**Background**

A research group works with a ferry terminal where parked trailers are still found and checked on foot. It needs a four-wheeled inspection robot that drives along the trailer rows, records the trailers on both sides and maps where they stand. The group builds and maintains the robots itself and will change the instruments between experiments.

**Goals**

- Look at both sides of a lane in one pass, with views that can be aimed from at least 700 mm above ground.
- Measure its surroundings all round, and see depth ahead.
- Turn on the spot between trailers, and drive at 1.8 m/s or more.
- Work for 4 hours at a mean electrical load of 300 W.
- Stop from full speed within 0.6 m on level, dry paving, by a button on the robot or by remote command, whatever the software does.
- Stay parked without power on a 1 in 8 ramp, yet be pushable by hand when its battery is dead.
- Let the group change the battery within 15 minutes with hand tools, and add instruments on top without drilling.

**Constraints**

- Ten robots a year.
- At most 1,050 mm long, 800 mm wide and 1,100 mm high, and at most 110 kg.
- At least 110 mm of ground clearance, for cable ramps and low debris.
- Outdoor use on paving and steel ramps, in rain and salt air; protection to IP54.
- It must withstand a kerb blow of 700 N upward on one wheel, a hand pushing sideways with 250 N at the top, and 250 N on any camera.
- Middle price: bought units are welcome, but tooling that pays only in large series is not.

The designer's answer:

**Turning on the spot sets the drive**

Turning on the spot rules out steered wheels unless each gets its own steering drive. I drive four fixed wheels and run the two sides at different speeds. The price is scrubbing tyres, and that sizes the motors.

The axles are 510 mm apart and the track is 651 mm. At the 110 kg limit each wheel carries 270 N. In a spin the friction splits between driving and side slip, and 0.617 of it points along the wheel: 0.617 × 0.8 × 270 N × 0.215 m = 29 N m on dry paving. On very grippy ground, at a friction of 1.1, it is 39 N m.

A frameless motor of 1.25 N m through a 32:1 planetary gearbox at 87.5 % gives 35 N m continuously and 52 N m at the driver's 30 A. The gearbox is rated at 44 N m, with peaks to 70. I allow 64 N m for a wheel jerked to a stop. At 2,880 rpm the 430 mm tyre runs at 2.0 m/s.

One motor a side with chains would save two drives, but chains need tensioning and suffer in salt and grit. A right-angle gearbox would have to go in from inside the body. An inline drive is round, 90 mm across, and enters from outside through a 100 mm bore. Opposite drives end about 36 mm apart over their screw heads.

**Carrying a wheel without loading the gearbox**

The wheel hangs on a hollow 42CrMo4 shaft in two 6205 bearings, 55 mm apart. The housing reaches into the rim. A shaft 99 mm long would keep the tyre's middle between the bearings, but the robot would then be too narrow for a push at the top when it stands across a ramp. A frame 80 mm wider would cure that with longer bars, wider sheets and a new run for every lead. I make the shaft 139 mm long instead, so the tyre's middle lies 30 mm outside the outer bearing. The 700 N kerb blow puts about 1,090 N on that bearing and 390 N, the other way, on the inner one; each can carry 7,800 N at rest. The gearbox only turns the shaft, through a key. Where the shaft is thinnest, 25 mm outside and 20 inside, 64 N m gives 35 MPa of shear, and the kerb blow bends it with 24 MPa at the outer bearing.

The housing sits on a 9.53 mm carrier plate. The blow acts 180 mm out from the plate's back and makes 126 N m, or about 520 N in each of two M5 screws. These run into the tapped ends of bars that cross the frame, so the thin side panel doesn't carry the moment alone. Two dowels locate each carrier, one in a hole and one in a slot, so that their pitch needn't be exact.

There is no suspension. The pneumatic tyres are the only springs, and on uneven ground one wheel will go light. Whether that upsets it at 2 m/s is to be tested; if so, one axle must pivot.

**A frame that can be changed**

A welded frame would be stiff, but it needs a jig and straightening, and every new bracket means drilling. I use 20 mm slotted 6063 profile with corner cubes and screw 3 mm 5052 panels to it, which stop it racking. The floor is 4.76 mm thick because it carries the battery.

The battery is a 25.6 V, 60 Ah lithium iron phosphate pack of 13 kg. Lying down would put its weight lower, but it is 289 mm long and the cross bars leave 270 mm. So it stands upright between two 20 × 40 beams, with 1 mm of play at its foam guides, under two straps. A frame 80 mm wider would let it lie across, once the beams were moved. But that lowers 13 of 98 kg by 78 mm, and the robot's centre of gravity by only 10, so it stays upright.

**Seeing both sides**

One turning camera would see only one side at a time. I put a pan-tilt dome camera on each side of a short tower whose side walls lean 15.4°, so both look slightly upward. Their centres are about 784 mm above ground. The lidar stands on top, clear of everything, and a stereo camera looks ahead from the front panel. The tower stands on two slotted rails, 746 mm long, which also take new instruments.

Ten leads come from the lid and tower. Unplugging them singly invites mistakes, so they end in one docking connector under the lid. Two acetal pins guide it before the contacts meet. The lid and tower, about 10 kg, lift off after six screws.

**Stopping, and moving a dead robot**

Each motor has a 1 N m spring-applied brake. Leaving out gearbox losses, that is 32 N m a wheel, or 595 N at the ground for all four. A 110 kg robot on a 1 in 8 ramp needs 134 N. The stop button and the radio stop feed a safety relay, which opens the motor contactor, the drivers' torque-off inputs and the brake supply without using the computer.

For pushing, a key switch connects the brakes to a 28 Wh buffer battery. The four draw 36 W, so there is over half an hour. The same key holds the stop circuit open.

**Water, heat and cables**

A fan blows filtered air in at the rear, and it leaves through slotted side vents with splash guards behind them. Six valves drain the bays of the floor. The motor drivers hang on the left panel, which is their heat sink. Leads run along the side panels and over a bar above the power tray, so the battery's way up stays clear. Voltages have differently keyed plugs.

**Making ten a year**

Ten robots need 40 of each wheel part, too few for casting dies. Rims, discs, hubs and housings are turned from 6061, with each wheel's two bearing seats bored in one pass to keep them in line. Panels are laser-cut flat. The lid is folded from one sheet, with reliefs where bends meet. Encoder covers and splash guards are printed in ASA, and the tower's walls are laser-cut acrylic. Motors, gearboxes, brakes, sensors and the electronics are bought, except the power board, which is made to our own layout.

Assembly starts with the slot nuts, which slide into the bars before the frame closes. Floor, side panels, carriers and beams follow. The drives are built on the bench and pushed in from outside, leads first. Then come the trays, wall units, end panels, battery, lid, tower and wheels. A wheel comes off with seven M6 screws. To change the battery, I lift the lid, pull one plug and undo four strap screws.

**Check against the brief**

- Size: met, 943 × 781 × 996 mm of 1,050 × 800 × 1,100 allowed.
- Mass: met by estimate. I budgeted 85 kg, but adding up the pieces gives about 98 kg of the 110 allowed; to be weighed.
- Ground clearance: met, 132 mm under the rubber drain valves, against 110.
- Speed and turning: met by calculation, 2.0 m/s against 1.8, with 35 N m against 29 on dry paving. The grippiest ground needs 39, which the drive gives only for short spells; how short is to be worked out. It sweeps a 1.2 m circle; the gap between trailers is to be asked.
- Running time: 1,536 Wh / 300 W = 5.1 h, or 4.1 h using 80 % of the pack. Met when new, as 4 h take 1,200 Wh; a pack that has faded below that must be replaced, and cold weather is to be tested.
- Stopping: braking shifts weight to the front. With the centre of gravity about 310 mm up and a friction of 0.8, the rear wheels skid, and about 490 of the 595 N remain. That stops 110 kg from 2.03 m/s in 0.46 m. The delay of relay and brakes and the spin of wheels and rotors must fit into the other 0.14 m of the 0.6 allowed, or 0.07 s. That isn't shown: they are to be added up, then tested. If they don't fit, full speed must drop to 1.8 m/s, which leaves 0.13 s. Tipping forward on the level would take about 0.82 g, which the brakes can't hold, because the rear wheels lose their grip first.
- Parking on the ramp: met by calculation, 595 N against 134.
- Pushing by hand: the brakes can be released with a dead battery, but the force to turn four 32:1 gearboxes backwards is to be tested.
- Views: camera height, 784 mm against 700, and the two-sided view are met, as are measuring all round, from above everything else, and depth ahead; picture and mapping quality are to be tested.
- Kerb blow: the bearings and shaft have ample margin, with 1,090 of 7,800 N and 24 of about 650 MPa; the whole corner is to be tested.
- Hand at the top: 250 N on top of the lidar, at 996 mm, makes 249 N m. With the tyres 571 mm apart, a 97 kg robot would resist with 272 N m on the level, but parked across a 1 in 8 ramp with only 233, and would tip, perhaps onto someone. The longer wheel shafts set the tyres 651 mm apart, and at 98 kg that gives 313 N m on the level and 274 across the ramp. On the ramp that is only 10 % more than the push, and below 89 kg the robot would still tip, so its mass and centre of gravity are to be measured; a shortfall needs ballast on the floor. The tower's joints can pivot sideways, and its end panels brace it only after the 0.5 mm gaps at their edges have closed. The load on joints and panels is to be calculated, then tested; if they can't bear it, diagonal braces are needed.
- Hand on a camera: to be tested, because the acrylic wall is the weak piece. Its stress must be calculated first; if too high, the wall must be polycarbonate.
- IP54 and salt air: to be tested, vents first. The bare aluminium hubs, wheel discs and axle housings must be anodised.
- Battery change in 15 minutes: to be timed. Adding instruments without drilling: met for mounting them, and for the lead of one more. The robot's own leads fill three cable glands, ten ways of the docking connector, five ports of the network switch and ten plugs of the power board; with no more than these, a wired instrument would have to replace another or need a new hole. So the lid has a fourth gland hole, plugged until it is used, and the connector an eleventh way, with Ethernet and two power poles. Inside, the group leads it on to one of three free ports of the switch and to a spare output of the board, 2 A at battery voltage. Further wired instruments must share that lead or replace others.
- Ten a year without series tooling: met. Price: not costed.

design.py (build123d, millimetres) builds the pieces and their assembly, and ends with product, the parts list, where each made piece names the folder of its shop programs. Its other words: bodies: what moves as one, the first standing still; joins: how the copies of a body hold; joints: a tree, each at 0 in the pose drawn; couples: gears, screws, belts and cables; rolls: how it runs on the floor; cables: drawn only; order: each copy with the way it comes from, and how far; show: about six seconds of the product at work; along: threaded on before the wire is fixed; yearly: how many are made in a year; spec: the ratings, loads, sizes and flows of such a product; drives: what moves each axis; tolerances: datums, sizes and fits that matter, by piece. Part 1 of 4:

FILE: design.py
"""Four-wheeled, skid-steered port inspection robot. x forward, y left, z up; the origin lies on the ground between the wheels."""
import math
from collections import defaultdict

from build123d import *


def polar(r, angles):
    return [(r * math.cos(math.radians(a)), r * math.sin(math.radians(a))) for a in angles]


def grid(spans):
    return [(a * spans[0] / 2, b * spans[1] / 2) for a in (-1, 1) for b in (-1, 1)]


def pair(at, span):
    return [(at[0], at[1] + s * span / 2) for s in (-1, 1)]


# Stock sheet and plate
THIN, SHEET, PLATE, THICK = 2.28, 3.04, 4.76, 9.53
CLEAR = {3: 3.4, 4: 4.5, 5: 5.5, 6: 6.6, 8: 9}  # clearance holes
PITCH = {3: 0.5, 4: 0.7, 5: 0.8, 6: 1, 8: 1.25}
SUNK = {5: 11.2, 8: 17.92}  # heads of ISO 10642
PILOT_PLAY, WHEEL_PLAY = 0.04, 0.12  # come off the spigots of the drive and of the wheel
SEAT_GRIP = 0.01  # added to the seat of an inner ring; with js6 it comes to about k6
WASHER_T, CLINCH_HOLE = {4: 0.8, 5: 1}, 5.4  # ISO 7089; hole of an M4 self-clinching nut
BONDED_SEALS, BONDED_T = {3: (3.6, 7.5), 4: (4.5, 7), 5: (5.7, 9)}, 1  # under screws that pass through the skin
RING_FREE, RING_FITTED = 1.2, 1  # flat rubber under a fitting

# Slotted profile 20 x 20, slot 6, core for M5
BAR, SLOT, LIP, SLOT_DEEP, SLOT_WIDE, SLOT_FLOOR, CORE = 20, 6.2, 1.6, 6.25, 11, 5.3, 4.2
BAR_EDGE, BAR_TAP = 1.5, 16
BAR_HOLLOW = [(sx * x, sy * y) for sx, sy in ((1, 1), (-1, 1), (-1, -1), (1, -1)) for x, y in [(8.2, 2.7), (6.2, 2.7), (3.2, 5.7)][::sx * sy]]  # between the cores of a 20 x 40
CUBE_WALL = 4.3

# Frame and body
FRAME_L, FRAME_W, FRAME_H = 848, 284, 450
FLOOR_Z = 140
FRAME_Z = FLOOR_Z + PLATE
FRAME_TOP = FRAME_Z + FRAME_H
POST_X, POST_Y = (FRAME_L - BAR) / 2, (FRAME_W - BAR) / 2
LOW_Z, HIGH_Z = FRAME_Z + BAR / 2, FRAME_TOP - BAR / 2
END_X, SIDE_Y = FRAME_L / 2 + SHEET, FRAME_W / 2 + SHEET  # outer faces of the panels
TIE_X, TIE_Z, BEAM_X = 393, 327, 80
FLOOR_SCREWS = [(x, s * POST_Y) for x in (-300, -100, 100, 300) for s in (-1, 1)] + [(s * POST_X, 0) for s in (-1, 1)]
DRAINS, DRAIN_HOLE = [(s * x, 0) for s in (-1, 1) for x in (115, 255, 390)], 10  # one in each bay of the floor
END_SCREWS = [(s * POST_Y, z) for s in (-1, 1) for z in (177, 269, TIE_Z, 550)]
SIDE_POST_SCREWS = [(s * POST_X, z) for s in (-1, 1) for z in (171, 262, 550)]
SIDE_TOP_SCREWS = [(s * 200, HIGH_Z) for s in (-1, 1)]
SIDE_TIE_SCREWS = [(s * x, z) for s in (-1, 1) for x, z in ((TIE_X, TIE_Z), (BEAM_X, TIE_Z), (BEAM_X, TIE_Z - BAR))]
VENT_AT, VENT, VENT_HOLES = (312, 318), (144, 40), (126, 25)
VENT_SLOT, VENT_PITCH, VENT_ROWS = (112, 4), 7.6, 4
FILTER_T, VENT_GAP, VENT_SPACER_D = 6, 4, 6
SPLASH, SPLASH_WALL, SPLASH_LAND = (116, 58, 14), 1.8, 8  # room behind each vent: long, high, deep
ISOLATOR_AT, ISOLATOR_SPAN, ISOLATOR_HOLE, ISOLATOR_DEEP, ISOLATOR_STUD = (356, 484), 53, 22.5, 50, 11
CLIP_X, CLIP_Z, CLIP_EYE = (49, 137, 284), 490, (-11, 3.4)
LAMP_Y, LAMP_Z, LAMP_D = 104, 204, 62
STEREO, STEREO_Z, STEREO_SPAN, STEREO_LEAD = (175, 30, 43), 315, 36, (60, 0)
GROMMET_D, GROMMET_LIP = 19, 22  # the USB plug passes the hole
RADIO_Z, RADIO_SPAN = 392, 92
FAN_Z, FAN_S, FAN_T, FAN_SPAN, FAN_BORE = 470, 80, 25, 71.5, 76.4
FAN_FILTER, FILTER_SEAT, FILTER_WALL, FILTER_BARB = (92, 78, 10), 3, 1.2, 0.5  # side, mat across and thick
SOCKET_AT, RESET_AT, RELEASE_AT = (-85, 470), (-85, 410), (85, 470)

# Wheels: rim 3.00 x 8 with bead seats of 202.4 and 5 degrees; the hub has the hole pattern of ISO 9409-1-50-7-M6
AXLE_X, AXLE_Z = 255, 215
TYRE_R, BEAD_R, RIM_W, LUGS = AXLE_Z, 101.2, 76.2, 15
BEAD_W, BEAD_TAPER = 12, 5
BARREL_R = round(BEAD_R - BEAD_W * math.tan(math.radians(BEAD_TAPER)), 2)
LUG_ROWS = [(-9, 15, TYRE_R - 1, 5, 192), (3, 12, TYRE_R, 7, 192), (20, 4, 214, 7.5, 190), (40, -6, 210, 8.5, 184), (57, -13, 204, 10, 168), (65, -14, 182, 13, 164)]  # across, degrees round, top radius, half width, root radius
DISC_R, DISC_T, DISC_HOLLOW, RIM_BORE, RIM_WALL, RIM_LAND = 114, 6, 172, 180, 4, 20
RIM_SCREW_R, HUB_SCREW_R, FLANGE_SCREW_R = 95, 65, 25
RIM_TAP, RIM_DRILL = 14, 17
HUB_R, HUB_BOSS_R, HUB_STEP, HUB_PILOT, HUB_RECESS, HUB_SINK = 78, 52, 6, 100, 3, 6.5
FLANGE_D, FLANGE_T, FLANGE_BORE = 63, 10, 31.5
DOWEL_D, DOWEL_L, DOWEL_DEEP, DOWEL_SEAT, DOWEL_DRILL = 6, 12, 6.6, 5.98, 5.7
VALVE_R, VALVE_ANGLE, VALVE_HOLE, VALVE_NOTCH = 80, -30, 10, 7.5

# Axle, measured outward from the carrier plate's outer face
CARRIER, CARRIER_SPAN, CARRIER_RISE, CARRIER_SINK = (264, 148), 110, AXLE_Z - LOW_Z, 5.5
CARRIER_Y = SIDE_Y + THICK
CARRIER_PINS = [(s * CARRIER_SPAN, 0) for s in (-1, 1)]
PIN_HOLE, PIN_SLOT = 6.02, (8, 6.05)  # in the side panel: one dowel of each carrier finds a hole, the other a slot that points at it
BRACE_X = [x + s * CARRIER_SPAN for x in (-AXLE_X, AXLE_X) for s in (-1, 1)]
BELL_D, BELL_BORE, BELL_SPIGOT, BELL_DEEP, BELL_FLOOR = 100, 92, 9, 65, 8
BELL_FLANGE_D, BELL_FLANGE_T, BELL_SCREW_R = 136, 11, 59
NOSE_D, NOSE_END = 64, 159
O_RING_AT, O_RING_ROOT, O_RING_SLOT = -6, 97, 2.65
AXLE_BEARING, AXLE_BEARING_AT = (25, 52, 15), (78, 133)  # 6205
BORE_CLIP, SHAFT_CLIP = (55, 2.15, 2), (23.9, 1.3, 1.2)  # groove diameter, groove width, ring: DIN 472 and DIN 471
SHIM, END_PLAY = (42, 51.9, 0.5), 0.1  # DIN 988, picked at assembly to leave this play between the bore circlips
SEAL_D, SEAL_W = 35, 7
BORE_CAP_D, BORE_CAP_T, BORE_CAP_AT = 22, 4, 129  # shuts the hollow shaft
SPACER_L = AXLE_BEARING_AT[1] - AXLE_BEARING_AT[0] - AXLE_BEARING[2]
SPACER_WALL, COLLAR_D, COLLAR_L = 3, 45, 10
SHAFT_AT, SHAFT_L, SHAFT_SHOULDER, SHAFT_BORE, SHAFT_BORE_L, SHAFT_RELIEF = 73, 139, 31.5, 14, 30, 20
SHAFT_KEY, SHAFT_KEYWAY = (5, 25, 3), 9.3  # DIN 6885: width, length, depth in the shaft; the hub's keyway from the axis
DISC_AT = SHAFT_AT + SHAFT_L + HUB_RECESS
TYRE_AT = DISC_AT - DISC_T - RIM_W / 2
GEAR_RATIO, GEAR_L, GEAR_SCREW_R = 32, 75, 40

# Motor, measured inward from the gearbox's back
MOTOR_D, MOTOR_L, MOTOR_PILOT, MOTOR_SPIGOT, MOTOR_SCREW_R, TIE_HOLE = 90, 49, 50, 2.5, 40, 5.2
MOTOR_BEARING, MOTOR_BEARING_AT, MOTOR_LIP_D = (12, 28, 8), (2, 47), 22  # 6001
STATOR_D, STATOR_L, STATOR_BORE, STATOR_AT, WINDING, GLUE_GAP = 70, 18, 51, 17, 5, 0.05
MAGNET_BORE, MAGNET_L, AIR_GAP = 40, 22, 0.6
MOTOR_LEAD_AT, MOTOR_LEAD_HOLE, MOTOR_LEAD_D = (-36.5, 0), 11, 9  # 3 x 2.5 mm2 and 5 x 0.14 mm2; the lead leaves along the axis, inside the motor's outline
LEAD_BLOCK_H, LEAD_ROOM, LEAD_FLAT = 5.5, 8.5, -30
SHIELD_T, SHIELD_SPIGOT, SHIELD_SINK, SHIELD_SINK_D, SHIELD_TAP, SHIELD_DRILL = 11, 2, 4.4, 8, 8.5, 10
WAVE_H, WAVE_BITE = 1.4, 0.2  # room for the wave washer; how far it is drawn into each side
BRAKE_D, BRAKE_L, BRAKE_SCREW_R, BRAKE_FLANGE, BRAKE_DISC, BRAKE_PLATE = 56, 33, 24, 4, 5, 3
BRAKE_AT = MOTOR_L + SHIELD_T
ENCODER_AT = BRAKE_AT + BRAKE_L + PLATE
ROTOR_END, ROTOR_TIP, ROTOR_NOSE, ROTOR_TAIL = 10, 8, -23, ENCODER_AT + 18
ROTOR_KEY, ROTOR_KEY_AT = (3, 10, 1.8), (-13, BRAKE_AT + 12)  # DIN 6885
READER_SCREWS, READER_LEAD, READER_PASS = [(27.7, s * 14) for s in (-1, 1)], (20, 8), 16
COVER_H, COVER_WALL, COVER_SCREWS = 26, 2.4, [(0, s * 38) for s in (-1, 1)]

# Battery: it stands between the beams and lifts straight out
BATTERY, BATTERY_EDGE = (132, 236, 289), 5
BATTERY_SOCKET, SOCKET_HOUSING = (62, 88, 14), (40, 50, 28)  # on its top, facing forward: x, y and height; long, wide, high
BATTERY_POLES = (-14, 0, 14)  # plus, charge port and minus, each sunk in a sleeve of its own
PAD, GUIDE_T = (120, 18, 6), 3  # the guides leave 1 of play on each side
STOP_L, STOP_FOOT, STOP_H, STOP_SETTING, STOP_SCREWS = 200, 28, 40, 2, [(19, s * 70) for s in (-1, 1)]
BEAM_TOP, STRAP, STRAP_Y = TIE_Z + BAR / 2, (184, 30), 45
PILLARS, PILLAR_H, PILLAR_STUD, PILLAR_TAP = grid((2 * BEAM_X, 2 * STRAP_Y)), 100, 6, 14

# Equipment
BEND_R = 3
POWER_TRAY, POWER_TRAY_Z = (240, 236), AXLE_Z + CARRIER_RISE + BAR / 2
POWER_TRAY_SCREWS = [(s * CARRIER_SPAN, y) for s in (-1, 1) for y in (-108, 108)]
RAIL_AT, RAIL_L, RAIL_SPAN = 50, 196, 176
POWER_UNITS = {"Main fuse": ((-85, 56), 76), "Contactor": ((-45, -50), 76), "Minus bar": ((-30, 53), 100)}  # place on the tray, span of the two screws
BRANCH_FUSES, BRANCH_SPAN, BRANCH_POLES = [(-90, -55), (-57, 75)], 60, 26  # of the board and of the charger
LACING_X, LACING_L, LACING_POSTS = -5, 220, 200  # a bar on two pillars, which carries the leads across the power tray
GUARD_WALL, GUARD_DEEP, GUARD_BITE = 1.2, 6, 0.1  # U-section on the trays' edges
BUFFER_H, BUFFERS = 15, [(x, y) for x in (-TIE_X, -BEAM_X) for y in (-95, 95)]
TRAY_X, TRAY_W, TRAY_LIP, TRAY_BEND_R, TRAY_NOTCH = (-403, -71), 236, 20, 4, (21, 116)
TRAY_Z = BEAM_TOP + BUFFER_H
COMPUTER_AT, COMPUTER_SCREWS = (-305, -25), [(x, y) for x in (-55, 55) for y in (-72, 72)]
TRAY_UNITS = {"Network switch": ((-130, -55), 76), "Router": ((-130, 45), 76), "Inertial unit": ((-235, 82), 40), "Lidar box": ((-330, 82), 44)}
COMPUTER = (170, 130, 66)
CASES = {"Network switch": (70, 62, 43), "Router": (70, 62, 43), "Inertial unit": (44, 26, 23), "Lidar box": (64, 30, 33)}
FUSE_H, CONTACTOR_H, BUS_H, POLE_SPAN, BUS_STUDS = 22, 56, 16, 36, (-35, -21, -7, 7, 21, 35)
STUD_D, STUD_H, SHROUD_WALL, SHROUD_H = 10, 8, 2, 8  # the shroud stands round each stud that is live with the isolator off
MODULES = {"Safety relay": (22.5, 95), "Precharger": (22.5, 95), "Release battery": (45, 95), "Brake distributor": (22.5, 65), "Charge relay": (22.5, 65), "Diode module": (12.5, 65),
           "Converter 12 V": (45, 65), "Converter 24 V": (45, 65), "Converter 48 V": (45, 65)}  # width, height
TRAY_MODULES = ("Precharger", "Safety relay", "Converter 24 V", "Release battery", "Brake distributor")
WALL_MODULES = ("Converter 48 V", "Converter 12 V", "Converter 24 V", "Charge relay", "Diode module")
MODULE_GAP, MODULE_SHOULDER, RAIL_CLAMP_W = 0.5, 18, 6
# On the left wall, within reach from above: x and z
DRIVER, DRIVERS_AT, DRIVER_SCREWS, DRIVER_TAP = (83, 123, 25), [(310, 500), (-330, 500)], grid((60, 100)), 10
WALL_RAIL_AT = (-180, 510)
BOARD, BOARD_AT, STANDOFF_H = (140, 90, 1.6), (150, 500), 10
BOARD_HOLES = [(x, y) for x in (-65, 0, 65) for y in (-40, 40)]
BOARD_HEADERS = [(-57 + 12.5 * k, -30) for k in range(10)] + [(-57, -5)]  # pin 1 of J1 to J11; the last is spare
BOARD_USB = (69, 18.6)
# Latching plugs: across, high and deep of the nose, length of the grip
PLUGS = {"Network plug": (11.7, 6.6, 12, 16),  # RJ45, IEC 60603-7
         "USB plug": (12, 4.5, 9, 18),  # USB type A
         "Plug 12 V": (5.4, 9.6, 10, 10), "Plug 24 V": (9.6, 9.6, 10, 10), "Plug 48 V": (13.8, 9.6, 10, 10),  # two rows at 4.2: 2, 4 and 6 poles
         "Coil plug": (3.9, 6.9, 8, 7), "CAN plug": (6.9, 6.9, 8, 7), "Encoder plug": (9.9, 6.9, 8, 7), "Stop plug": (12.9, 6.9, 8, 7), "Lidar box plug": (18.9, 6.9, 8, 7),  # two rows at 3: 2 to 12 poles
         "Motor plug": (24, 12, 14, 16), "Supply plug": (21, 10, 12, 16), "Battery plug": (42, 15, 20, 30)}
PLUG_PLAY, SOCKET_RIM = 0.1, 3
SMA_D, SMA_PITCH, SMA_NUT, SMA_L = 6.35, 0.706, 5, 16  # IEC 61169-15, 1/4-36 UNS
# Cable ties: the eye's height above the face that carries it, the eye for each kind, the strap's width and thickness, the bonded base
TIE_EYE, TIE_EYES, TIE_STRAP, TIE_BASE = 10, {"motor lead": 9.2, "lead": 7.2, "loom": 12.4}, (4.8, 1.2), 19

# Lid
GASKET_T, GASKET_GAP = 3, 2
LID_Z = FRAME_TOP + GASKET_GAP + THIN
LID_TOP, LID_RIM, LID_H = (432, 152), (450, 204), 75  # half sizes
LID_SHOULDER, LID_SEAM = (195, 28), 0.2  # half width, drop
LID_SCREWS = [(x, s * POST_Y) for x in (-391, 22, 391) for s in (-1, 1)]
DECK_RAIL_X, DECK_RAIL_Y, DECK_RAIL_L, DECK_RAIL_SCREWS = -55, 112, 746, (-325, 0, 325)
DECK_SCREWS = [(DECK_RAIL_X + x, s * DECK_RAIL_Y) for s in (-1, 1) for x in DECK_RAIL_SCREWS]
BEACONS, BEACON_SPAN, BEACON_SEAT, BEACON_PLUG = [(370, -68), (-372, 44)], 82, 3, 66
STOP_AT, STUB_AT, DOME_AT = (372, 92), (-379, -56), (225, 0)
GLANDS, SPARE_GLAND, GLAND_TAIL = [(-130, 0), (-35, 0), (35, 0)], (-275, 20), 10

# Dock: all leads of lid and tower end in one plug under the lid, which mates as the lid is set down. Depths count from the lid's underside.
DOCK_AT, DOCK_DEEP, DOCK_SIZE, DOCK_SCREWS = (-231, -78), 39, (262, 74), (-100, 0, 100)  # its plate: middle of the socket, depth, length and width; screws into the frame
DOCK_HOOD, DOCK_NOSE, DOCK_GAP, DOCK_PLUG_SPAN, DOCK_TAP = (142, 44, 24), (128, 28, 13), 1, 100, 14
DOCK_TAIL, DOCK_FLANGE, DOCK_SPAN = (134, 32, 24), 3, 156
DOCK_WAYS = [12 * (k - 4) for k in range(10)] + [-60]  # the last is spare
GUIDE_SPAN, GUIDE_D, GUIDE_L, GUIDE_TIP, GUIDE_CONE, GUIDE_PLAY = 206, 25, 70, 6, 16, 1  # the pins catch a lid that is 10 off, and end above its rim
GUIDE_TAP, GUIDE_DRILL = 15, 19

# Tower
TOWER_X, TOWER_TOP_Y, LEG_L, JOINT_REACH, JOINT_BASE, JOINT_LUG, JOINT_NUT = 94, 45, 221, 16, 5, 2.5, 6
LEG_SPAN = LEG_L + 2 * JOINT_REACH
LEAN = math.degrees(math.asin((DECK_RAIL_Y - TOWER_TOP_Y) / LEG_SPAN))
PIVOT_Z = LID_Z + BAR + JOINT_REACH
PIVOT_RISE = LEG_SPAN * math.cos(math.radians(LEAN))
CROWN_Z = PIVOT_Z + PIVOT_RISE + JOINT_REACH + BAR / 2
PANEL_T, PANEL_TONGUE, PANEL_PLAY = 5, 4.5, 0.5
STRIP_L, STRIP_DEEP, STRIP_WALL = 216, 5.75, 0.75  # rubber channel between tongue and slot
CAMERA_SCREW_R, CAMERA_HOLE, CAMERA_EYE, BUBBLE_R = 65, 30, 99, 61
TOP_PLATE, TOP_PLATE_SCREWS = (204, 106), [(x, s * TOWER_TOP_Y) for x in (-70, 70) for s in (-1, 1)]
LIDAR_BASE_D, LIDAR_SCREWS = 88, [(x, y) for x in (-22, 22) for y in (-22, 22)]  # four M3
LIDAR_Z = CROWN_Z + BAR / 2 + SHEET + PLATE

UP, DOWN = (Align.CENTER, Align.CENTER, Align.MIN), (Align.CENTER, Align.CENTER, Align.MAX)
CUT = Mode.SUBTRACT


def outline(points, plane=Plane.XZ):
    """A face through the points; (radius, height) for a turned piece."""
    with BuildSketch(plane) as sketch:
        with BuildLine():
            Polyline(*points, close=True)
        make_face()
    return sketch.sketch


def holes(d, places):
    """Round holes in the sketch that is open."""
    with Locations(*places):
        Circle(d / 2, mode=CUT)


def bore(d, places, z0, z1):
    """Holes along z in the piece that is open."""
    with Locations(*[(x, y, z0) for x, y in places]):
        Cylinder(d / 2, z1 - z0, align=UP, mode=CUT)


def block(x0, x1, y0, y1, z0, z1, mode=Mode.ADD):
    with Locations((x0, y0, z0)):
        Box(x1 - x0, y1 - y0, z1 - z0, align=Align.MIN, mode=mode)


def drill_point(d):
    return d / 2 / math.tan(math.radians(70))


DIAGONALS = (45, 135, 225, 315)
RIM_SCREWS, HUB_SCREWS = polar(RIM_SCREW_R, range(0, 360, 60)), polar(HUB_SCREW_R, range(0, 360, 90))
FLANGE_SCREWS, DOWEL_AT, VALVE_AT = polar(FLANGE_SCREW_R, range(45, 360, 45)), polar(FLANGE_SCREW_R, [0]), polar(VALVE_R, [VALVE_ANGLE])
BELL_SCREWS, GEAR_SCREWS, MOTOR_SCREWS = polar(BELL_SCREW_R, DIAGONALS), polar(GEAR_SCREW_R, DIAGONALS), polar(MOTOR_SCREW_R, DIAGONALS)
BRAKE_SCREWS, CAMERA_SCREWS = polar(BRAKE_SCREW_R, (60, 180, 300)), polar(CAMERA_SCREW_R, (90, 210, 330))
CARRIER_SCREWS = grid((2 * CARRIER_SPAN, 2 * CARRIER_RISE))
VENT_SCREWS = [(VENT_AT[0] + x, VENT_AT[1] + z) for x, z in grid(VENT_HOLES)]
FLOOR_TAPS = [(s * (BATTERY[0] / 2 + x), y) for s in (-1, 1) for x, y in STOP_SCREWS]
PANEL_PINS, PANEL_SLOTS = ([(s * (AXLE_X + x), AXLE_Z + z) for s in (-1, 1)] for x, z in CARRIER_PINS)
LACING_PILLARS = pair((LACING_X, 0), LACING_POSTS)
GUIDES, DOCK_PLUG_SCREWS, DOCK_SOCKET_SCREWS = ([(s * span / 2, 0) for s in (-1, 1)] for span in (GUIDE_SPAN, DOCK_PLUG_SPAN, DOCK_SPAN))
POWER_TRAY_NUTS = [p for at, span in (*POWER_UNITS.values(), *[(at, BRANCH_SPAN) for at in BRANCH_FUSES], ((RAIL_AT, 0), RAIL_SPAN)) for p in pair(at, span)]
TRAY_NUTS = [p for at, span in TRAY_UNITS.values() for p in pair(at, span)] + [(COMPUTER_AT[0] + x, COMPUTER_AT[1] + y) for x, y in COMPUTER_SCREWS]
STANDOFFS = [(BOARD_AT[0] + x, BOARD_AT[1] + z) for x, z in BOARD_HOLES]
DRIVER_HOLES = [(u + x, v + z) for u, v in DRIVERS_AT for x, z in DRIVER_SCREWS]
WALL_RAIL_HOLES = [(WALL_RAIL_AT[0] + s * RAIL_SPAN / 2, WALL_RAIL_AT[1]) for s in (-1, 1)]


# ---------------------------------------------------------------- Wheel

def rim_lines():
    """Outside and inside, each from the flange to the open end; z = 0 is the tyre's middle. The outer bead sits on the disc."""
    half, inner = RIM_W / 2, BARREL_R - RIM_WALL
    back, top = -half - DISC_T, half - BEAD_W
    land = top - RIM_LAND
    outside = [(DISC_R - 1, back), (DISC_R, back + 1), (DISC_R, -half - 1.5), (DISC_R - 1.5, -half), (BEAD_R, -half), (BARREL_R, BEAD_W - half), (BARREL_R, top - 0.5), (BARREL_R - 0.5, top)]
    inside = [(inner + 1, back), (inner, back + 1), (inner, land - inner + RIM_BORE / 2), (RIM_BORE / 2, land), (RIM_BORE / 2, top - 0.5), (RIM_BORE / 2 + 0.5, top)]
    return outside, inside


def turned(lines):
    return outline(lines[0] + lines[1][::-1])


def make_rim():
    top, drill = RIM_W / 2 - BEAD_W, 5 - PITCH[5]
    with BuildPart() as rim:
        revolve(turned(rim_lines()), Axis.Z)
        bore(5, RIM_SCREWS, top - RIM_TAP, top)
        bore(drill, RIM_SCREWS, top - RIM_DRILL, top)
        with Locations(*[(x, y, top - RIM_DRILL) for x, y in RIM_SCREWS]):
            Cone(0, drill / 2, drill_point(drill), align=DOWN, mode=CUT)
        with Locations(Rot(0, 0, VALVE_ANGLE) * Location((BARREL_R, 0, 0), (0, 90, 0))):
            Cylinder(VALVE_HOLE / 2, 5 * RIM_WALL, mode=CUT)
    return rim.part


def disc_lines():
    pilot, hole, hollow, joint = (RIM_BORE - WHEEL_PLAY) / 2, HUB_PILOT / 2, DISC_HOLLOW / 2, -DISC_T - BEAD_W
    back = joint - DISC_T
    outside = [(pilot - 1, back), (pilot, back + 1), (pilot, joint), (BARREL_R, joint), (BEAD_R, -DISC_T), (DISC_R - 1.5, -DISC_T), (DISC_R, 1.5 - DISC_T), (DISC_R, -0.5), (DISC_R - 0.5, 0)]
    return outside, [(hollow, back), (hollow, -2 * DISC_T), (hole, -2 * DISC_T), (hole, -0.5), (hole + 0.5, 0)]


def make_wheel_disc():
    with BuildPart() as disc:
        revolve(turned(disc_lines()), Axis.Z)
        with Locations(*RIM_SCREWS):
            CounterSinkHole(CLEAR[5] / 2, SUNK[5] / 2, counter_sink_angle=90)
        bore(8, HUB_SCREWS, -2 * DISC_T, 0)
        bore(VALVE_HOLE, VALVE_AT, -2 * DISC_T, 0)
    return disc.part


def hub_lines():
    pilot, seat, top = (HUB_PILOT - WHEEL_PLAY) / 2, FLANGE_D / 2, 2 * HUB_STEP
    outside = [(pilot - 0.5, -DISC_T), (pilot, 0.5 - DISC_T), (pilot, 0), (HUB_R, 0), (HUB_R, HUB_STEP - 2), (HUB_R - 2, HUB_STEP), (HUB_BOSS_R, HUB_STEP), (HUB_BOSS_R, top - 2), (HUB_BOSS_R - 2, top), (0, top)]
    return outside, [(seat + 0.5, -DISC_T), (seat, 0.5 - DISC_T), (seat, -HUB_RECESS), (0, -HUB_RECESS)]


def make_hub():
    play = DOWEL_D + 0.1
    with BuildPart() as hub:
        revolve(turned(hub_lines()), Axis.Z)
        with Locations(*[(x, y, HUB_STEP) for x, y in HUB_SCREWS]):
            CounterSinkHole(CLEAR[8] / 2, SUNK[8] / 2, counter_sink_angle=90)
        with Locations(*[(x, y, 2 * HUB_STEP) for x, y in FLANGE_SCREWS]):
            CounterBoreHole(CLEAR[6] / 2, 5.5, HUB_SINK)
        bore(play, DOWEL_AT, -HUB_RECESS, DOWEL_L / 2 - HUB_RECESS)
        with Locations((*DOWEL_AT[0], DOWEL_L / 2 - HUB_RECESS)):
            Cone(play / 2, 0, drill_point(play), align=UP, mode=CUT)
        bore(2 * VALVE_NOTCH, VALVE_AT, 0, HUB_STEP)
    return hub.part


# ---------------------------------------------------------------- Axle

def wheel_shaft_lines():
    r, land, flange = (AXLE_BEARING[0] + SEAT_GRIP) / 2, SEAL_D / 2, (FLANGE_D - WHEEL_PLAY) / 2
    shoulder, back = AXLE_BEARING_AT[1] + AXLE_BEARING[2] - SHAFT_AT, SHAFT_L - FLANGE_T
    outside = [(r - 0.8, 0), (r, 0.8), (r, shoulder), (SHAFT_SHOULDER / 2, shoulder), (land, shoulder + 4), (land, back - 1.5), (land + 1.5, back), (flange - 0.5, back), (flange, back + 0.5), (flange, SHAFT_L - 0.5), (flange - 0.5, SHAFT_L)]
    inside = [(SHAFT_BORE / 2 + 0.5, 0), (SHAFT_BORE / 2, 0.5), (SHAFT_BORE / 2, SHAFT_BORE_L), (SHAFT_RELIEF / 2, SHAFT_BORE_L + drill_point(SHAFT_RELIEF - SHAFT_BORE)),
              (SHAFT_RELIEF / 2, BORE_CAP_AT), (BORE_CAP_D / 2, BORE_CAP_AT), (BORE_CAP_D / 2, SHAFT_L - 5.5), (BORE_CAP_D / 2 + 0.5, SHAFT_L - 5), (FLANGE_BORE / 2, SHAFT_L - 5), (FLANGE_BORE / 2, SHAFT_L)]
    return outside, inside


def groove(d0, d1, z, width):
    return outline([(d0 / 2, z), (d1 / 2, z), (d1 / 2, z + width), (d0 / 2, z + width)])


SHAFT_GROOVE_AT = AXLE_BEARING_AT[0] - SHAFT_AT - SHAFT_CLIP[1]
BORE_CLIPS_AT = (AXLE_BEARING_AT[0] - BORE_CLIP[2], AXLE_BEARING_AT[1] + AXLE_BEARING[2] + SHIM[2])
BORE_GROOVES_AT = (BORE_CLIPS_AT[0] - END_PLAY / 2, BORE_CLIPS_AT[1] + BORE_CLIP[2] + END_PLAY / 2 - BORE_CLIP[1])


def make_wheel_shaft():
    with BuildPart() as shaft:
        revolve(turned(wheel_shaft_lines()), Axis.Z)
        revolve(groove(SHAFT_CLIP[0], SEAL_D, SHAFT_GROOVE_AT, SHAFT_CLIP[1]), Axis.Z, mode=CUT)
        block(0, SHAFT_KEYWAY, -SHAFT_KEY[0] / 2, SHAFT_KEY[0] / 2, 0, SHAFT_BORE_L + 3, CUT)
        bore(6, FLANGE_SCREWS, SHAFT_L - FLANGE_T, SHAFT_L)  # ISO 9409-1-50-7-M6
        bore(DOWEL_SEAT, DOWEL_AT, SHAFT_L - DOWEL_L / 2, SHAFT_L)
        bore(DOWEL_DRILL, DOWEL_AT, SHAFT_L - DOWEL_DEEP, SHAFT_L)
        with Locations((*DOWEL_AT[0], SHAFT_L - DOWEL_DEEP)):
            Cone(0, DOWEL_DRILL / 2, drill_point(DOWEL_DRILL), align=DOWN, mode=CUT)
    return shaft.part


def axle_housing_lines():
    spigot, flange, bell, nose, seat, room = (BELL_D - PILOT_PLAY) / 2, BELL_FLANGE_D / 2, BELL_D / 2, NOSE_D / 2, AXLE_BEARING[1] / 2, BELL_BORE / 2
    floor = BELL_DEEP + BELL_FLOOR
    outside = [(spigot - 0.6, -BELL_SPIGOT), (spigot, 1 - BELL_SPIGOT), (spigot, 0), (flange - 0.5, 0), (flange, 0.5), (flange, BELL_FLANGE_T - 1), (flange - 1, BELL_FLANGE_T), (bell + 1, BELL_FLANGE_T), (bell, BELL_FLANGE_T + 1),
               (bell, floor - 2), (bell - 2, floor), (nose + 2, floor), (nose, floor + 2), (nose, NOSE_END - 1), (nose - 1, NOSE_END)]
    inside = [(room + 0.5, -BELL_SPIGOT), (room, 0.5 - BELL_SPIGOT), (room, BELL_DEEP), (seat + 0.5, BELL_DEEP), (seat, BELL_DEEP + 0.5), (seat, NOSE_END - 1), (seat + 0.4, NOSE_END)]
    return outside, inside


def make_axle_housing():
    with BuildPart() as housing:
        revolve(turned(axle_housing_lines()), Axis.Z)
        revolve(groove(O_RING_ROOT, BELL_FLANGE_D, O_RING_AT, O_RING_SLOT), Axis.Z, mode=CUT)
        for z in BORE_GROOVES_AT:
            revolve(groove(SEAL_D, BORE_CLIP[0], z, BORE_CLIP[1]), Axis.Z, mode=CUT)
        bore(CLEAR[8], BELL_SCREWS, 0, BELL_FLANGE_T)
        bore(CLEAR[5], GEAR_SCREWS, BELL_DEEP, BELL_DEEP + BELL_FLOOR)
    return housing.part


def bearing_spacer_lines():
    r = AXLE_BEARING[1] / 2 - 0.1
    return [(r - 0.5, 0), (r, 0.5), (r, SPACER_L - 0.5), (r - 0.5, SPACER_L)], [(r - SPACER_WALL, 0), (r - SPACER_WALL, SPACER_L)]


def shaft_spacer_lines():
    hole, collar, step = AXLE_BEARING[0] / 2 + 0.1, COLLAR_D / 2, (SPACER_L - COLLAR_L) / 2
    r = hole + SPACER_WALL
    halves = [(r - 0.3, 0), (r, 0.3), (r, step), (collar - 1, step), (collar, step + 1)], [(hole + 0.8, 0), (hole, 0.8)]
    return [half + [(x, SPACER_L - z) for x, z in half[::-1]] for half in halves]


def make_bearing_spacer():
    with BuildPart() as spacer:
        revolve(turned(bearing_spacer_lines()), Axis.Z)
    return spacer.part


def make_shaft_spacer():
    """Carries the press force past the balls; until the shaft is in, its collar centres it in the outer spacer."""
    with BuildPart() as spacer:
        revolve(turned(shaft_spacer_lines()), Axis.Z)
    return spacer.part


def make_carrier_plate():
    with BuildPart() as plate:
        with BuildSketch():
            RectangleRounded(*CARRIER, 4)
            holes(BELL_D, [(0, 0)])
            holes(8, BELL_SCREWS)
            holes(DOWEL_SEAT, CARRIER_PINS)
        extrude(amount=-THICK)
        with Locations(*CARRIER_SCREWS):
            CounterBoreHole(CLEAR[5] / 2, 5, CARRIER_SINK)
        Cone(BELL_D / 2 - 1, BELL_D / 2 + 1, 2, align=DOWN, mode=CUT)  # lead-in for the O-ring
    return plate.part


# ---------------------------------------------------------------- Motor

def motor_housing_lines():
    r, pilot, seat, stator = MOTOR_D / 2, (MOTOR_PILOT - PILOT_PLAY) / 2, MOTOR_BEARING[1] / 2, (STATOR_D + GLUE_GAP) / 2
    z0, z1 = MOTOR_BEARING_AT[0], MOTOR_BEARING_AT[0] + MOTOR_BEARING[2]
    outside = [(pilot - 0.5, -MOTOR_SPIGOT), (pilot, 0.5 - MOTOR_SPIGOT), (pilot, 0), (r - 0.5, 0), (r, 0.5), (r, MOTOR_L - 0.5), (r - 0.5, MOTOR_L)]
    inside = [(MOTOR_LIP_D / 2, -MOTOR_SPIGOT), (MOTOR_LIP_D / 2, z0), (seat, z0), (seat, z1 - 0.5), (seat + 0.5, z1), (STATOR_D / 2 - 1.2, z1), (STATOR_D / 2 - 1.2, STATOR_AT), (stator, STATOR_AT), (stator, MOTOR_L - 0.5), (stator + 0.5, MOTOR_L)]
    return outside, inside


def make_motor_housing():
    with BuildPart() as housing:
        revolve(turned(motor_housing_lines()), Axis.Z)
        bore(TIE_HOLE, MOTOR_SCREWS, 0, MOTOR_L)
        bore(MOTOR_LEAD_HOLE, [MOTOR_LEAD_AT], MOTOR_L - LEAD_ROOM, MOTOR_L)  # takes the lead block, and so clocks the stator
    return housing.part


def end_shield_lines():
    r, pilot, seat, floor = MOTOR_D / 2, (STATOR_D + GLUE_GAP - PILOT_PLAY) / 2, MOTOR_BEARING[1] / 2, MOTOR_BEARING[2] + WAVE_H - SHIELD_SPIGOT
    outside = [(pilot - 0.5, -SHIELD_SPIGOT), (pilot, 0.5 - SHIELD_SPIGOT), (pilot, 0), (r - 0.5, 0), (r, 0.5), (r, SHIELD_T)]
    return outside, [(seat + 0.5, -SHIELD_SPIGOT), (seat, 0.5 - SHIELD_SPIGOT), (seat, floor), (MOTOR_LIP_D / 2, floor), (MOTOR_LIP_D / 2, SHIELD_T)]


def make_end_shield():
    drill = 3 - PITCH[3]
    with BuildPart() as shield:
        revolve(turned(end_shield_lines()), Axis.Z)
        with Locations(*[(x, y, SHIELD_T) for x, y in MOTOR_SCREWS]):
            CounterBoreHole(CLEAR[4] / 2, SHIELD_SINK_D / 2, SHIELD_SINK)
        bore(MOTOR_LEAD_HOLE, [MOTOR_LEAD_AT], -SHIELD_SPIGOT, SHIELD_T)
        bore(3, BRAKE_SCREWS, SHIELD_T - SHIELD_TAP, SHIELD_T)
        bore(drill, BRAKE_SCREWS, SHIELD_T - SHIELD_DRILL, SHIELD_T)
        with Locations(*[(x, y, SHIELD_T - SHIELD_DRILL) for x, y in BRAKE_SCREWS]):
            Cone(0, drill / 2, drill_point(drill), align=DOWN, mode=CUT)
    return shield.part


MAGNET_AT = STATOR_AT - (MAGNET_L - STATOR_L) / 2


def rotor_shaft_lines():
    end, seat, hub, tip, neck = (ROTOR_END - 0.02) / 2, (MOTOR_BEARING[0] + SEAT_GRIP) / 2, (MAGNET_BORE - 0.03) / 2, (ROTOR_TIP - 0.02) / 2, 8
    front, rear, brake = MOTOR_BEARING_AT[0] + MOTOR_BEARING[2], MOTOR_BEARING_AT[1], BRAKE_AT + BRAKE_FLANGE - 1  # the brake's hub floats on its key
    outside = [(end - 0.5, ROTOR_NOSE), (end, ROTOR_NOSE + 0.5), (end, -1), (seat - 0.5, -1), (seat, -0.5), (seat, front), (neck, front), (neck, MAGNET_AT - 2), (hub + 2, MAGNET_AT - 2), (hub + 2, MAGNET_AT), (hub, MAGNET_AT),
               (hub, MAGNET_AT + MAGNET_L - 0.5), (hub - 0.5, MAGNET_AT + MAGNET_L), (neck, MAGNET_AT + MAGNET_L), (neck, rear), (seat, rear), (seat, brake - 0.5), (seat - 0.5, brake), (end, brake),
               (end, ENCODER_AT - 0.3), (end - 0.3, ENCODER_AT), (tip, ENCODER_AT), (tip, ROTOR_TAIL - 0.5), (tip - 0.5, ROTOR_TAIL)]
    return outside, [(0, ROTOR_NOSE), (0, ROTOR_TAIL)]


def make_rotor_shaft():
    width, length, deep = ROTOR_KEY
    with BuildPart() as shaft:
        revolve(turned(rotor_shaft_lines()), Axis.Z)
        with BuildSketch(Plane.YZ.offset(ROTOR_END / 2)):
            with Locations(*[(0, z) for z in ROTOR_KEY_AT]):
                SlotOverall(length, width, rotation=90)
        extrude(amount=-deep, mode=CUT)
    return shaft.part


def flatted(inset=0):
    """The motor's outline with the flat past which its lead lies while the drive goes in."""
    with BuildSketch() as plan:
        Circle(MOTOR_D / 2 - inset)
        split(bisect_by=Plane.YZ.offset(LEAD_FLAT + inset))
    return plan.sketch


def make_encoder_plate():
    with BuildPart() as plate:
        with BuildSketch():
            add(flatted())
            holes(22, [(0, 0)])
            holes(CLEAR[3], BRAKE_SCREWS)
            holes(3, READER_SCREWS + COVER_SCREWS)
        extrude(amount=PLATE)
    return plate.part


def make_encoder_cover():
    with BuildPart() as cover:
        extrude(flatted(), amount=COVER_H)
        chamfer(cover.edges().group_by(Axis.Z)[-1], 0.8)
        extrude(flatted(COVER_WALL), amount=COVER_H - COVER_WALL, mode=CUT)
        with Locations(*COVER_SCREWS):
            Cylinder(5.5, COVER_H - 1, align=UP)
        bore(3.6, COVER_SCREWS, 0, COVER_H)
        bore(READER_PASS, [READER_LEAD], 0, COVER_H)  # the encoder's lead passes with its plug
    return cover.part


# ---------------------------------------------------------------- Slotted profiles

def profile_points(cells=1):
    """Outline of a 20 x 20 or 20 x 40 profile, anticlockwise; three numbers are a corner and its radius."""
    half, knee = BAR / 2, SLOT_DEEP - (SLOT_WIDE - SLOT_FLOOR) / 2
    right = [(SLOT / 2, 0), (SLOT / 2, LIP), (SLOT_WIDE / 2, LIP), (SLOT_WIDE / 2, knee), (SLOT_FLOOR / 2, SLOT_DEEP)]
    slot = [(-u, deep) for u, deep in right] + right[::-1]
    points = []
    for (cx, cy), (ux, uy), count in (((-half, -half * cells), (1, 0), 1), ((half, -half * cells), (0, 1), cells), ((half, half * cells), (-1, 0), 1), ((-half, half * cells), (0, -1), cells)):
        points.append((cx, cy, BAR_EDGE))
        points += [(cx + ux * (half + k * BAR + u) - uy * deep, cy + uy * (half + k * BAR + u) + ux * deep) for k in range(count) for u, deep in slot]
    return points


def cores(cells=1):
    return [(0, BAR * (k - (cells - 1) / 2)) for k in range(cells)]


def profile(length, tapped=True, cells=1):
    points = profile_points(cells)
    with BuildPart() as bar:
        with BuildSketch() as section:
            Polygon(*[p[:2] for p in points], align=None)
            fillet([v for v in section.vertices() if (round(v.X, 3), round(v.Y, 3), BAR_EDGE) in points], BAR_EDGE)
            holes(CORE, cores(cells))
            if cells > 1:
                Polygon(*BAR_HOLLOW, align=None, mode=CUT)
        extrude(amount=length / 2, both=True)
        if tapped:
            bore(5, cores(cells), -length / 2, BAR_TAP - length / 2)
            bore(5, cores(cells), length / 2 - BAR_TAP, length / 2)
    return bar.part


def make_long_bar():
    return profile(FRAME_L - 2 * BAR)


def make_sill_bar():
    """The carriers' lower screws pass through it into the cross bars."""
    with BuildPart() as bar:
        add(make_long_bar())
        with Locations(*[Location((0, 0, z), (0, 90, 0)) for z in BRACE_X]):
            Cylinder(CLEAR[5] / 2, BAR, mode=CUT)
    return bar.part


def make_cross_bar():
    return profile(FRAME_W - 2 * BAR)


def make_corner_post():
    return profile(FRAME_H - 2 * BAR)


def make_brace():
    return profile(FRAME_W)


def make_battery_beam():
    return profile(FRAME_W, cells=2)


def make_lacing_bar():
    return profile(LACING_L, tapped=False)


def make_deck_rail():
    return profile(DECK_RAIL_L, tapped=False)


def make_tower_leg():
    return profile(LEG_L)


def make_crown_cross_bar():
    return profile(2 * TOWER_TOP_Y - BAR)


def make_crown_side_bar():
    with BuildPart() as bar:
        add(profile(2 * TOWER_X + BAR, tapped=False))
        with Locations(*[Location((BAR / 2, 0, s * TOWER_X), (0, 90, 0)) for s in (-1, 1)]):
            CounterBoreHole(CLEAR[5] / 2, 4.5, SLOT_DEEP)
    return bar.part


# ---------------------------------------------------------------- Body

def make_floor():
    with BuildPart() as floor:
        with BuildSketch():
            RectangleRounded(FRAME_L - 0.6, FRAME_W - 0.6, 1)
            holes(CLEAR[5], FLOOR_SCREWS)
            holes(4, FLOOR_TAPS)
            holes(DRAIN_HOLE, DRAINS)
        extrude(amount=PLATE)
    return floor.part


def vent_slots():
    with GridLocations(0, VENT_PITCH, 1, VENT_ROWS):
        SlotOverall(*VENT_SLOT, mode=CUT)


def side_panel(isolator):
    """Drawn as seen from the right: x forward, y up."""
    with BuildPart() as panel:
        with BuildSketch():
            with Locations((0, (FLOOR_Z + FRAME_TOP) / 2)):
                RectangleRounded(2 * END_X, FRAME_TOP - FLOOR_Z, 1)
            holes(CLEAR[5], SIDE_POST_SCREWS + SIDE_TOP_SCREWS + SIDE_TIE_SCREWS)
            with Locations((-AXLE_X, AXLE_Z), (AXLE_X, AXLE_Z)):
                holes(BELL_D + 1, [(0, 0)])
                holes(CLEAR[5], CARRIER_SCREWS)
            holes(PIN_HOLE, PANEL_PINS)
            with Locations(*PANEL_SLOTS):
                SlotOverall(*PIN_SLOT, mode=CUT)
            with Locations(VENT_AT):
                vent_slots()
            holes(3, VENT_SCREWS)
            if isolator:
                with Locations(ISOLATOR_AT):
                    holes(ISOLATOR_HOLE, [(0, 0)])
                    holes(CLEAR[5], [(s * ISOLATOR_SPAN / 2, 0) for s in (-1, 1)])
                holes(CLEAR[4], [(x, CLIP_Z) for x in CLIP_X])
            else:
                holes(CLEAR[4], DRIVER_HOLES + WALL_RAIL_HOLES)
                holes(CLEAR[3], STANDOFFS)
        extrude(amount=SHEET)
    return panel.part


def make_right_panel():
    return side_panel(True)


def make_left_panel():
    return side_panel(False)


def end_blank():
    with BuildSketch() as blank:
        with Locations((0, (FLOOR_Z + FRAME_TOP) / 2)):
            RectangleRounded(FRAME_W - 0.6, FRAME_TOP - FLOOR_Z, 1)
        holes(CLEAR[5], END_SCREWS)
    return blank.sketch


def make_front_panel():
    with BuildPart() as panel:
        with BuildSketch():
            add(end_blank())
            holes(12.3, [(s * LAMP_Y, LAMP_Z) for s in (-1, 1)])
            holes(CLEAR[3], [(s * span / 2, z) for s in (-1, 1) for span, z in ((STEREO_SPAN, STEREO_Z), (RADIO_SPAN, RADIO_Z))])
            holes(GROMMET_D, [(STEREO_LEAD[0], STEREO_Z + STEREO_LEAD[1])])
        extrude(amount=SHEET)
    return panel.part


def make_rear_panel():
    with BuildPart() as panel:
        with BuildSketch():
            add(end_blank())
            holes(20.3, [SOCKET_AT])
            holes(16.3, [RESET_AT])
            holes(22.3, [RELEASE_AT])  # IEC 60947-5-1 panel hole
            with Locations((0, FAN_Z)):
                holes(CLEAR[4], grid((FAN_SPAN, FAN_SPAN)))
                for y in range(-32, 33, 8):
                    with Locations((0, y)):
                        SlotOverall(2 * round(math.sqrt((FAN_BORE / 2) ** 2 - y * y)) - 2, 4, mode=CUT)
        extrude(amount=SHEET)
    return panel.part


def make_vent_plate():
    with BuildPart() as plate:
        with BuildSketch():
            RectangleRounded(*VENT, 2)
            vent_slots()
            holes(CLEAR[3], grid(VENT_HOLES))
        extrude(amount=SHEET)
    return plate.part


def make_filter_mat():
    """Lies under the vent plate, and is changed from outside."""
    with BuildPart() as mat:
        with BuildSketch():
            RectangleRounded(*VENT, 2)
            holes(VENT_SPACER_D, grid(VENT_HOLES))
        extrude(amount=FILTER_T)
    return mat.part


def make_splash_guard():
    """A pocket behind the vent, open at the top; its floor falls toward the lowest slot, so that spray runs back out. z = 0 lies on the panel."""
    (length, high, deep), sill = SPLASH, -((VENT_ROWS - 1) * VENT_PITCH + VENT_SLOT[1]) / 2
    half, low, top = length / 2, sill - SPLASH_LAND, sill + high
    with BuildPart() as guard:
        block(-half - SPLASH_WALL, half + SPLASH_WALL, low, top, 0, deep + SPLASH_WALL)
        block(-half - SPLASH_WALL - SPLASH_LAND, half + SPLASH_WALL + SPLASH_LAND, low, top, 0, SPLASH_WALL)
        extrude(outline([(sill, 0), (sill + 3, deep), (top, deep), (top, 0)], Plane.YZ), amount=half, both=True, mode=CUT)
        bore(4, grid(VENT_HOLES), 0, SPLASH_WALL)
    return guard.part


def make_stereo_bracket():
    with BuildPart() as bracket:
        with BuildSketch():
            RectangleRounded(STEREO[0] - 6, STEREO[1], 10)
            holes(CLEAR[3], [(s * STEREO_SPAN / 2, 0) for s in (-1, 1)])
            holes(GROMMET_LIP + 1, [STEREO_LEAD])
        extrude(amount=SHEET)
    return bracket.part


def bend(edge, length, angle, t, radius):
    """A bend and the plane of the flange behind it. edge: on the sheet's outer face, x along the bend, y the way the sheet runs, z into the sheet."""
    axis = Axis(edge.from_local_coords((0, 0, radius + t)), edge.x_dir)
    with BuildPart() as zone:
        revolve(outline([(-length / 2, 0), (length / 2, 0), (length / 2, t), (-length / 2, t)], edge * Plane.XZ), axis, angle)
    turn = math.radians(angle)
    return zone.part, Plane(edge.location * Location((0, (radius + t) * math.sin(turn), (radius + t) * (1 - math.cos(turn))), (angle, 0, 0)))


def flange(plane, right, t):
    """A flat flange, symmetric about its y axis; right: its outline on +x."""
    with BuildPart() as flat:
        extrude(outline(right + [(-x, y) for x, y in right[::-1]], plane), amount=t, dir=plane.z_dir)
    return flat.part


def make_battery_stop():
    """An angle that is set against the battery in its slots; x = 0 is the face that the battery meets."""
    out = BEND_R + THIN
    with BuildPart() as stop:
        block(out, STOP_FOOT, -STOP_L / 2, STOP_L / 2, 0, THIN)
        zone, plane = bend(Plane((out, 0, 0), (0, 1, 0), (0, 0, 1)), STOP_L, 90, THIN, BEND_R)
        add([zone, flange(plane, [(STOP_L / 2, 0), (STOP_L / 2, STOP_H - out)], THIN)])
        with BuildSketch():
            with Locations(*STOP_SCREWS):
                SlotOverall(CLEAR[4] + 2 * STOP_SETTING, CLEAR[4])
        extrude(amount=THIN, mode=CUT)
    return stop.part


def pad(thickness):
    with BuildPart() as strip:
        with BuildSketch():
            RectangleRounded(*PAD[:2], 2)
        extrude(amount=thickness)
    return strip.part


def make_battery_pad():
    return pad(PAD[2])


def make_battery_guide():
    return pad(GUIDE_T)


def make_battery_strap():
    with BuildPart() as strap:
        with BuildSketch():
            RectangleRounded(*STRAP, 4)
            holes(CLEAR[5], [(s * BEAM_X, 0) for s in (-1, 1)])
        extrude(amount=PLATE)
    return strap.part


def make_power_tray():
    with BuildPart() as tray:
        with BuildSketch():
            RectangleRounded(*POWER_TRAY, 4)
            holes(CLEAR[5], POWER_TRAY_SCREWS + LACING_PILLARS)
            holes(CLINCH_HOLE, POWER_TRAY_NUTS)
        extrude(amount=SHEET)
    return tray.part

def make_computer_tray():
    out, length = TRAY_BEND_R + SHEET, TRAY_X[1] - TRAY_X[0]
    with BuildPart() as tray:
        block(*TRAY_X, out - TRAY_W / 2, TRAY_W / 2 - out, 0, SHEET)
        for s in (-1, 1):
            zone, plane = bend(Plane((sum(TRAY_X) / 2, s * (TRAY_W / 2 - out), 0), (s, 0, 0), (0, 0, 1)), length, 90, SHEET, TRAY_BEND_R)
            add([zone, flange(plane, [(length / 2, 0), (length / 2, TRAY_LIP - out)], SHEET)])
        bore(CLEAR[5], BUFFERS, 0, SHEET)
        bore(CLINCH_HOLE, TRAY_NUTS, 0, SHEET)
        with BuildSketch():
            with Locations((TRAY_X[1], 0)):
                RectangleRounded(2 * TRAY_NOTCH[0], TRAY_NOTCH[1], 4)  # round the battery's pillars
        extrude(amount=SHEET, mode=CUT)
    return tray.part


def make_power_board():
    with BuildPart() as board:
        with BuildSketch():
            Rectangle(*BOARD[:2])
            holes(3.2, BOARD_HOLES)
        extrude(amount=BOARD[2])
    return board.part


# ---------------------------------------------------------------- Lid

def make_lid_gasket():
    with BuildPart() as gasket:
        with BuildSketch():
            RectangleRounded(2 * END_X, 2 * SIDE_Y, 3)
            RectangleRounded(FRAME_L - 2 * BAR, FRAME_W - 2 * BAR, 3, mode=CUT)
            holes(10.5, LID_SCREWS)
        extrude(amount=GASKET_T)
    return gasket.part


def beacon_plugs():
    return [(x - math.copysign(BEACON_PLUG, x), y) for x, y in BEACONS]


def make_lid():
    """Folded from one sheet: a chamfer and a skirt at each side, one sloping flange at each end. z = 0 is its top."""
    # Each corner keeps a hairline seam and a relief where two bends meet
    (top_x, top_y), (rim_x, rim_y), (shoulder_y, drop) = LID_TOP, LID_RIM, LID_SHOULDER
    slope, chamfer_slope, skirt_slope = math.atan2(LID_H, rim_x - top_x), math.atan2(drop, shoulder_y - top_y), math.atan2(LID_H - drop, rim_y - shoulder_y)
    back_end, back_top, back_skirt = ((BEND_R + THIN) * math.tan(a / 2) for a in (slope, chamfer_slope, skirt_slope - chamfer_slope))
    flat_x, flat_y = top_x - back_end, top_y - back_top
    reach = lambda down: top_x + down / math.tan(slope) - THIN / math.sin(slope) - LID_SEAM  # where a side ends, behind the end flange
    along = lambda down: down / math.sin(slope) - back_end
    with BuildPart() as lid:
        with BuildSketch():
            Rectangle(2 * flat_x, 2 * flat_y)
            holes(CLEAR[5], LID_SCREWS + DECK_SCREWS)
            with Locations(DOCK_AT):
                holes(CLEAR[5], GUIDES + DOCK_PLUG_SCREWS)
            holes(CLEAR[4], [p for at in BEACONS for p in pair(at, BEACON_SPAN)])
            holes(12.3, [STUB_AT, *beacon_plugs()])
            holes(20.3, [DOME_AT, *GLANDS, SPARE_GLAND])
            holes(22.3, [STOP_AT])  # IEC 60947-5-1 panel hole
        extrude(amount=-THIN)
        for s in (-1, 1):
            zone, plane = bend(Plane((0, s * flat_y, 0), (-s, 0, 0), (0, 0, -1)), 2 * flat_x, math.degrees(chamfer_slope), THIN, BEND_R)
            run, knee = drop / math.sin(chamfer_slope) - back_top - back_skirt, reach(drop - back_skirt * math.sin(chamfer_slope))
            add([zone, flange(plane, [(flat_x, 0), (flat_x, 3), (reach(5), 8), (knee, run)], THIN)])
            zone, plane = bend(Plane(plane.location * Pos(0, run)), 2 * knee, math.degrees(skirt_slope - chamfer_slope), THIN, BEND_R)
            add([zone, flange(plane, [(knee, 0), (reach(LID_H), (LID_H - drop) / math.sin(skirt_slope) - back_skirt)], THIN)])
            zone, plane = bend(Plane((s * flat_x, 0, 0), (0, s, 0), (0, 0, -1)), 2 * flat_y, math.degrees(slope), THIN, BEND_R)
            add([zone, flange(plane, [(flat_y, 0), (flat_y, 1), (top_y + 6.5 / math.tan(chamfer_slope), along(6.5)), (shoulder_y - 1, along(drop - 0.6)), (shoulder_y + 0.2, along(drop + 1.2)), (rim_y, along(LID_H))], THIN)])
    return lid.part


def make_dock_bracket():
    """An angle on the inner face of the frame's top bar. z = 0 is the top of its plate, and the socket's middle lies on the z axis."""
    (length, width), out = DOCK_SIZE, TRAY_BEND_R + SHEET
    back, screws = BAR / 2 - POST_Y - DOCK_AT[1], HIGH_Z - (LID_Z - THIN - DOCK_DEEP)
    with BuildPart() as bracket:
        with BuildSketch():
            with Locations((0, back + out)):
                Rectangle(length, width - out, align=(Align.CENTER, Align.MIN))
            fillet(vertices().group_by(Axis.Y)[-1], 6)
            RectangleRounded(DOCK_TAIL[0] + 2, DOCK_TAIL[1] + 2, 2, mode=CUT)
            holes(CLEAR[4], DOCK_SOCKET_SCREWS)
            holes(GUIDE_D + 2 * GUIDE_PLAY, GUIDES)
        extrude(amount=-SHEET)
        zone, plane = bend(Plane((0, back + out, -SHEET), (-1, 0, 0), (0, 0, 1)), length, 90, SHEET, TRAY_BEND_R)
        add([zone, flange(plane, [(length / 2, 0), (length / 2, screws + 9 - TRAY_BEND_R)], SHEET)])
        with Locations(*[Location((x, back, screws), (90, 0, 0)) for x in DOCK_SCREWS]):
            Cylinder(CLEAR[5] / 2, 3 * SHEET, mode=CUT)
    return bracket.part


def guide_pin_lines():
    r, drill = GUIDE_D / 2, (5 - PITCH[5]) / 2
    outside = [(r - 0.5, 0), (r, 0.5), (r, GUIDE_L - GUIDE_CONE), (GUIDE_TIP / 2, GUIDE_L), (0, GUIDE_L)]
    return outside, [(2.5, 0), (2.5, GUIDE_TAP), (drill, GUIDE_TAP), (drill, GUIDE_DRILL), (0, GUIDE_DRILL + drill_point(2 * drill))]


def make_guide_pin():
    """Leads the lid onto the dock before the contacts meet; z = 0 lies on the lid."""
    with BuildPart() as pin:
        revolve(turned(guide_pin_lines()), Axis.Z)
    return pin.part


# ---------------------------------------------------------------- Tower

def make_tower_side_panel():
    edge, tongue = TOWER_X - BAR / 2 - PANEL_PLAY, TOWER_X - BAR / 2 + PANEL_TONGUE
    end, leg = LEG_SPAN / 2 + JOINT_REACH - 1, LEG_L / 2 - PANEL_PLAY
    with BuildPart() as panel:
        with BuildSketch():
            Rectangle(2 * edge, 2 * end)
            Rectangle(2 * tongue, 2 * leg)
            holes(CAMERA_HOLE, [(0, 0)])
            holes(CLEAR[5], CAMERA_SCREWS)
        extrude(amount=PANEL_T / 2, both=True)
    return panel.part


def make_tower_end_panel():
    """y = 0 is the lid; the tongues lie in the slots of the legs and of the crown."""
    sin, cos, foot = math.sin(math.radians(LEAN)), math.cos(math.radians(LEAN)), BAR + JOINT_REACH
    beside = lambda v, inward: (DECK_RAIL_Y - v * sin - inward * cos, foot + v * cos - inward * sin)
    edge, tongue, low, high = BAR / 2 + PANEL_PLAY, BAR / 2 - PANEL_TONGUE, JOINT_REACH + 3, JOINT_REACH + LEG_L - 1
    right = [(beside(0, edge)[0], 0), beside(0, edge), beside(low, edge), beside(low, tongue), beside(high, tongue), beside(high, edge), beside(LEG_SPAN + 3, edge), (beside(LEG_SPAN + 3, edge)[0], CROWN_Z - BAR / 2 - LID_Z + PANEL_TONGUE)]
    return flange(Plane.XY.offset(-PANEL_T / 2), right, PANEL_T)


def make_backing_ring():
    with BuildPart() as ring:
        with BuildSketch():
            Circle(CAMERA_SCREW_R + 10)
            holes(2 * CAMERA_SCREW_R - 20, [(0, 0)])
            holes(CLEAR[4], CAMERA_SCREWS)
        extrude(amount=THIN)
    return ring.part


def make_top_plate():
    with BuildPart() as plate:
        with BuildSketch():
            RectangleRounded(*TOP_PLATE, 3)
            holes(CLEAR[5], TOP_PLATE_SCREWS)
            holes(CLEAR[3], LIDAR_SCREWS)
        extrude(amount=SHEET)
    return plate.part


def make_lidar_base():
    with BuildPart() as base:
        with BuildSketch():
            Circle(LIDAR_BASE_D / 2)
            holes(CLEAR[3], LIDAR_SCREWS)
        extrude(amount=PLATE)
    return base.part


# ---------------------------------------------------------------- Standard parts

def socket_screw(d, length, head, key, deep):
    """head: its half outline from the shank outward and up to the top."""
    with BuildPart() as screw:
        revolve(outline([(0, -length), (0.39 * d, -length), (d / 2, 0.11 * d - length), *head, (0, head[-1][1])]), Axis.Z)
        with BuildSketch(Plane.XY.offset(head[-1][1])):
            RegularPolygon(key / 2, 6, major_radius=False)
        extrude(amount=-deep, mode=CUT)
    return screw.part


def cap_screw(d, length):  # ISO 4762
    r, key = {3: (2.75, 2.5), 4: (3.5, 3), 5: (4.25, 4), 6: (5, 5), 8: (6.5, 6)}[d]
    return socket_screw(d, length, [(d / 2, 0), (r, 0), (r, 0.9 * d), (0.9 * r, d)], key, 0.55 * d)
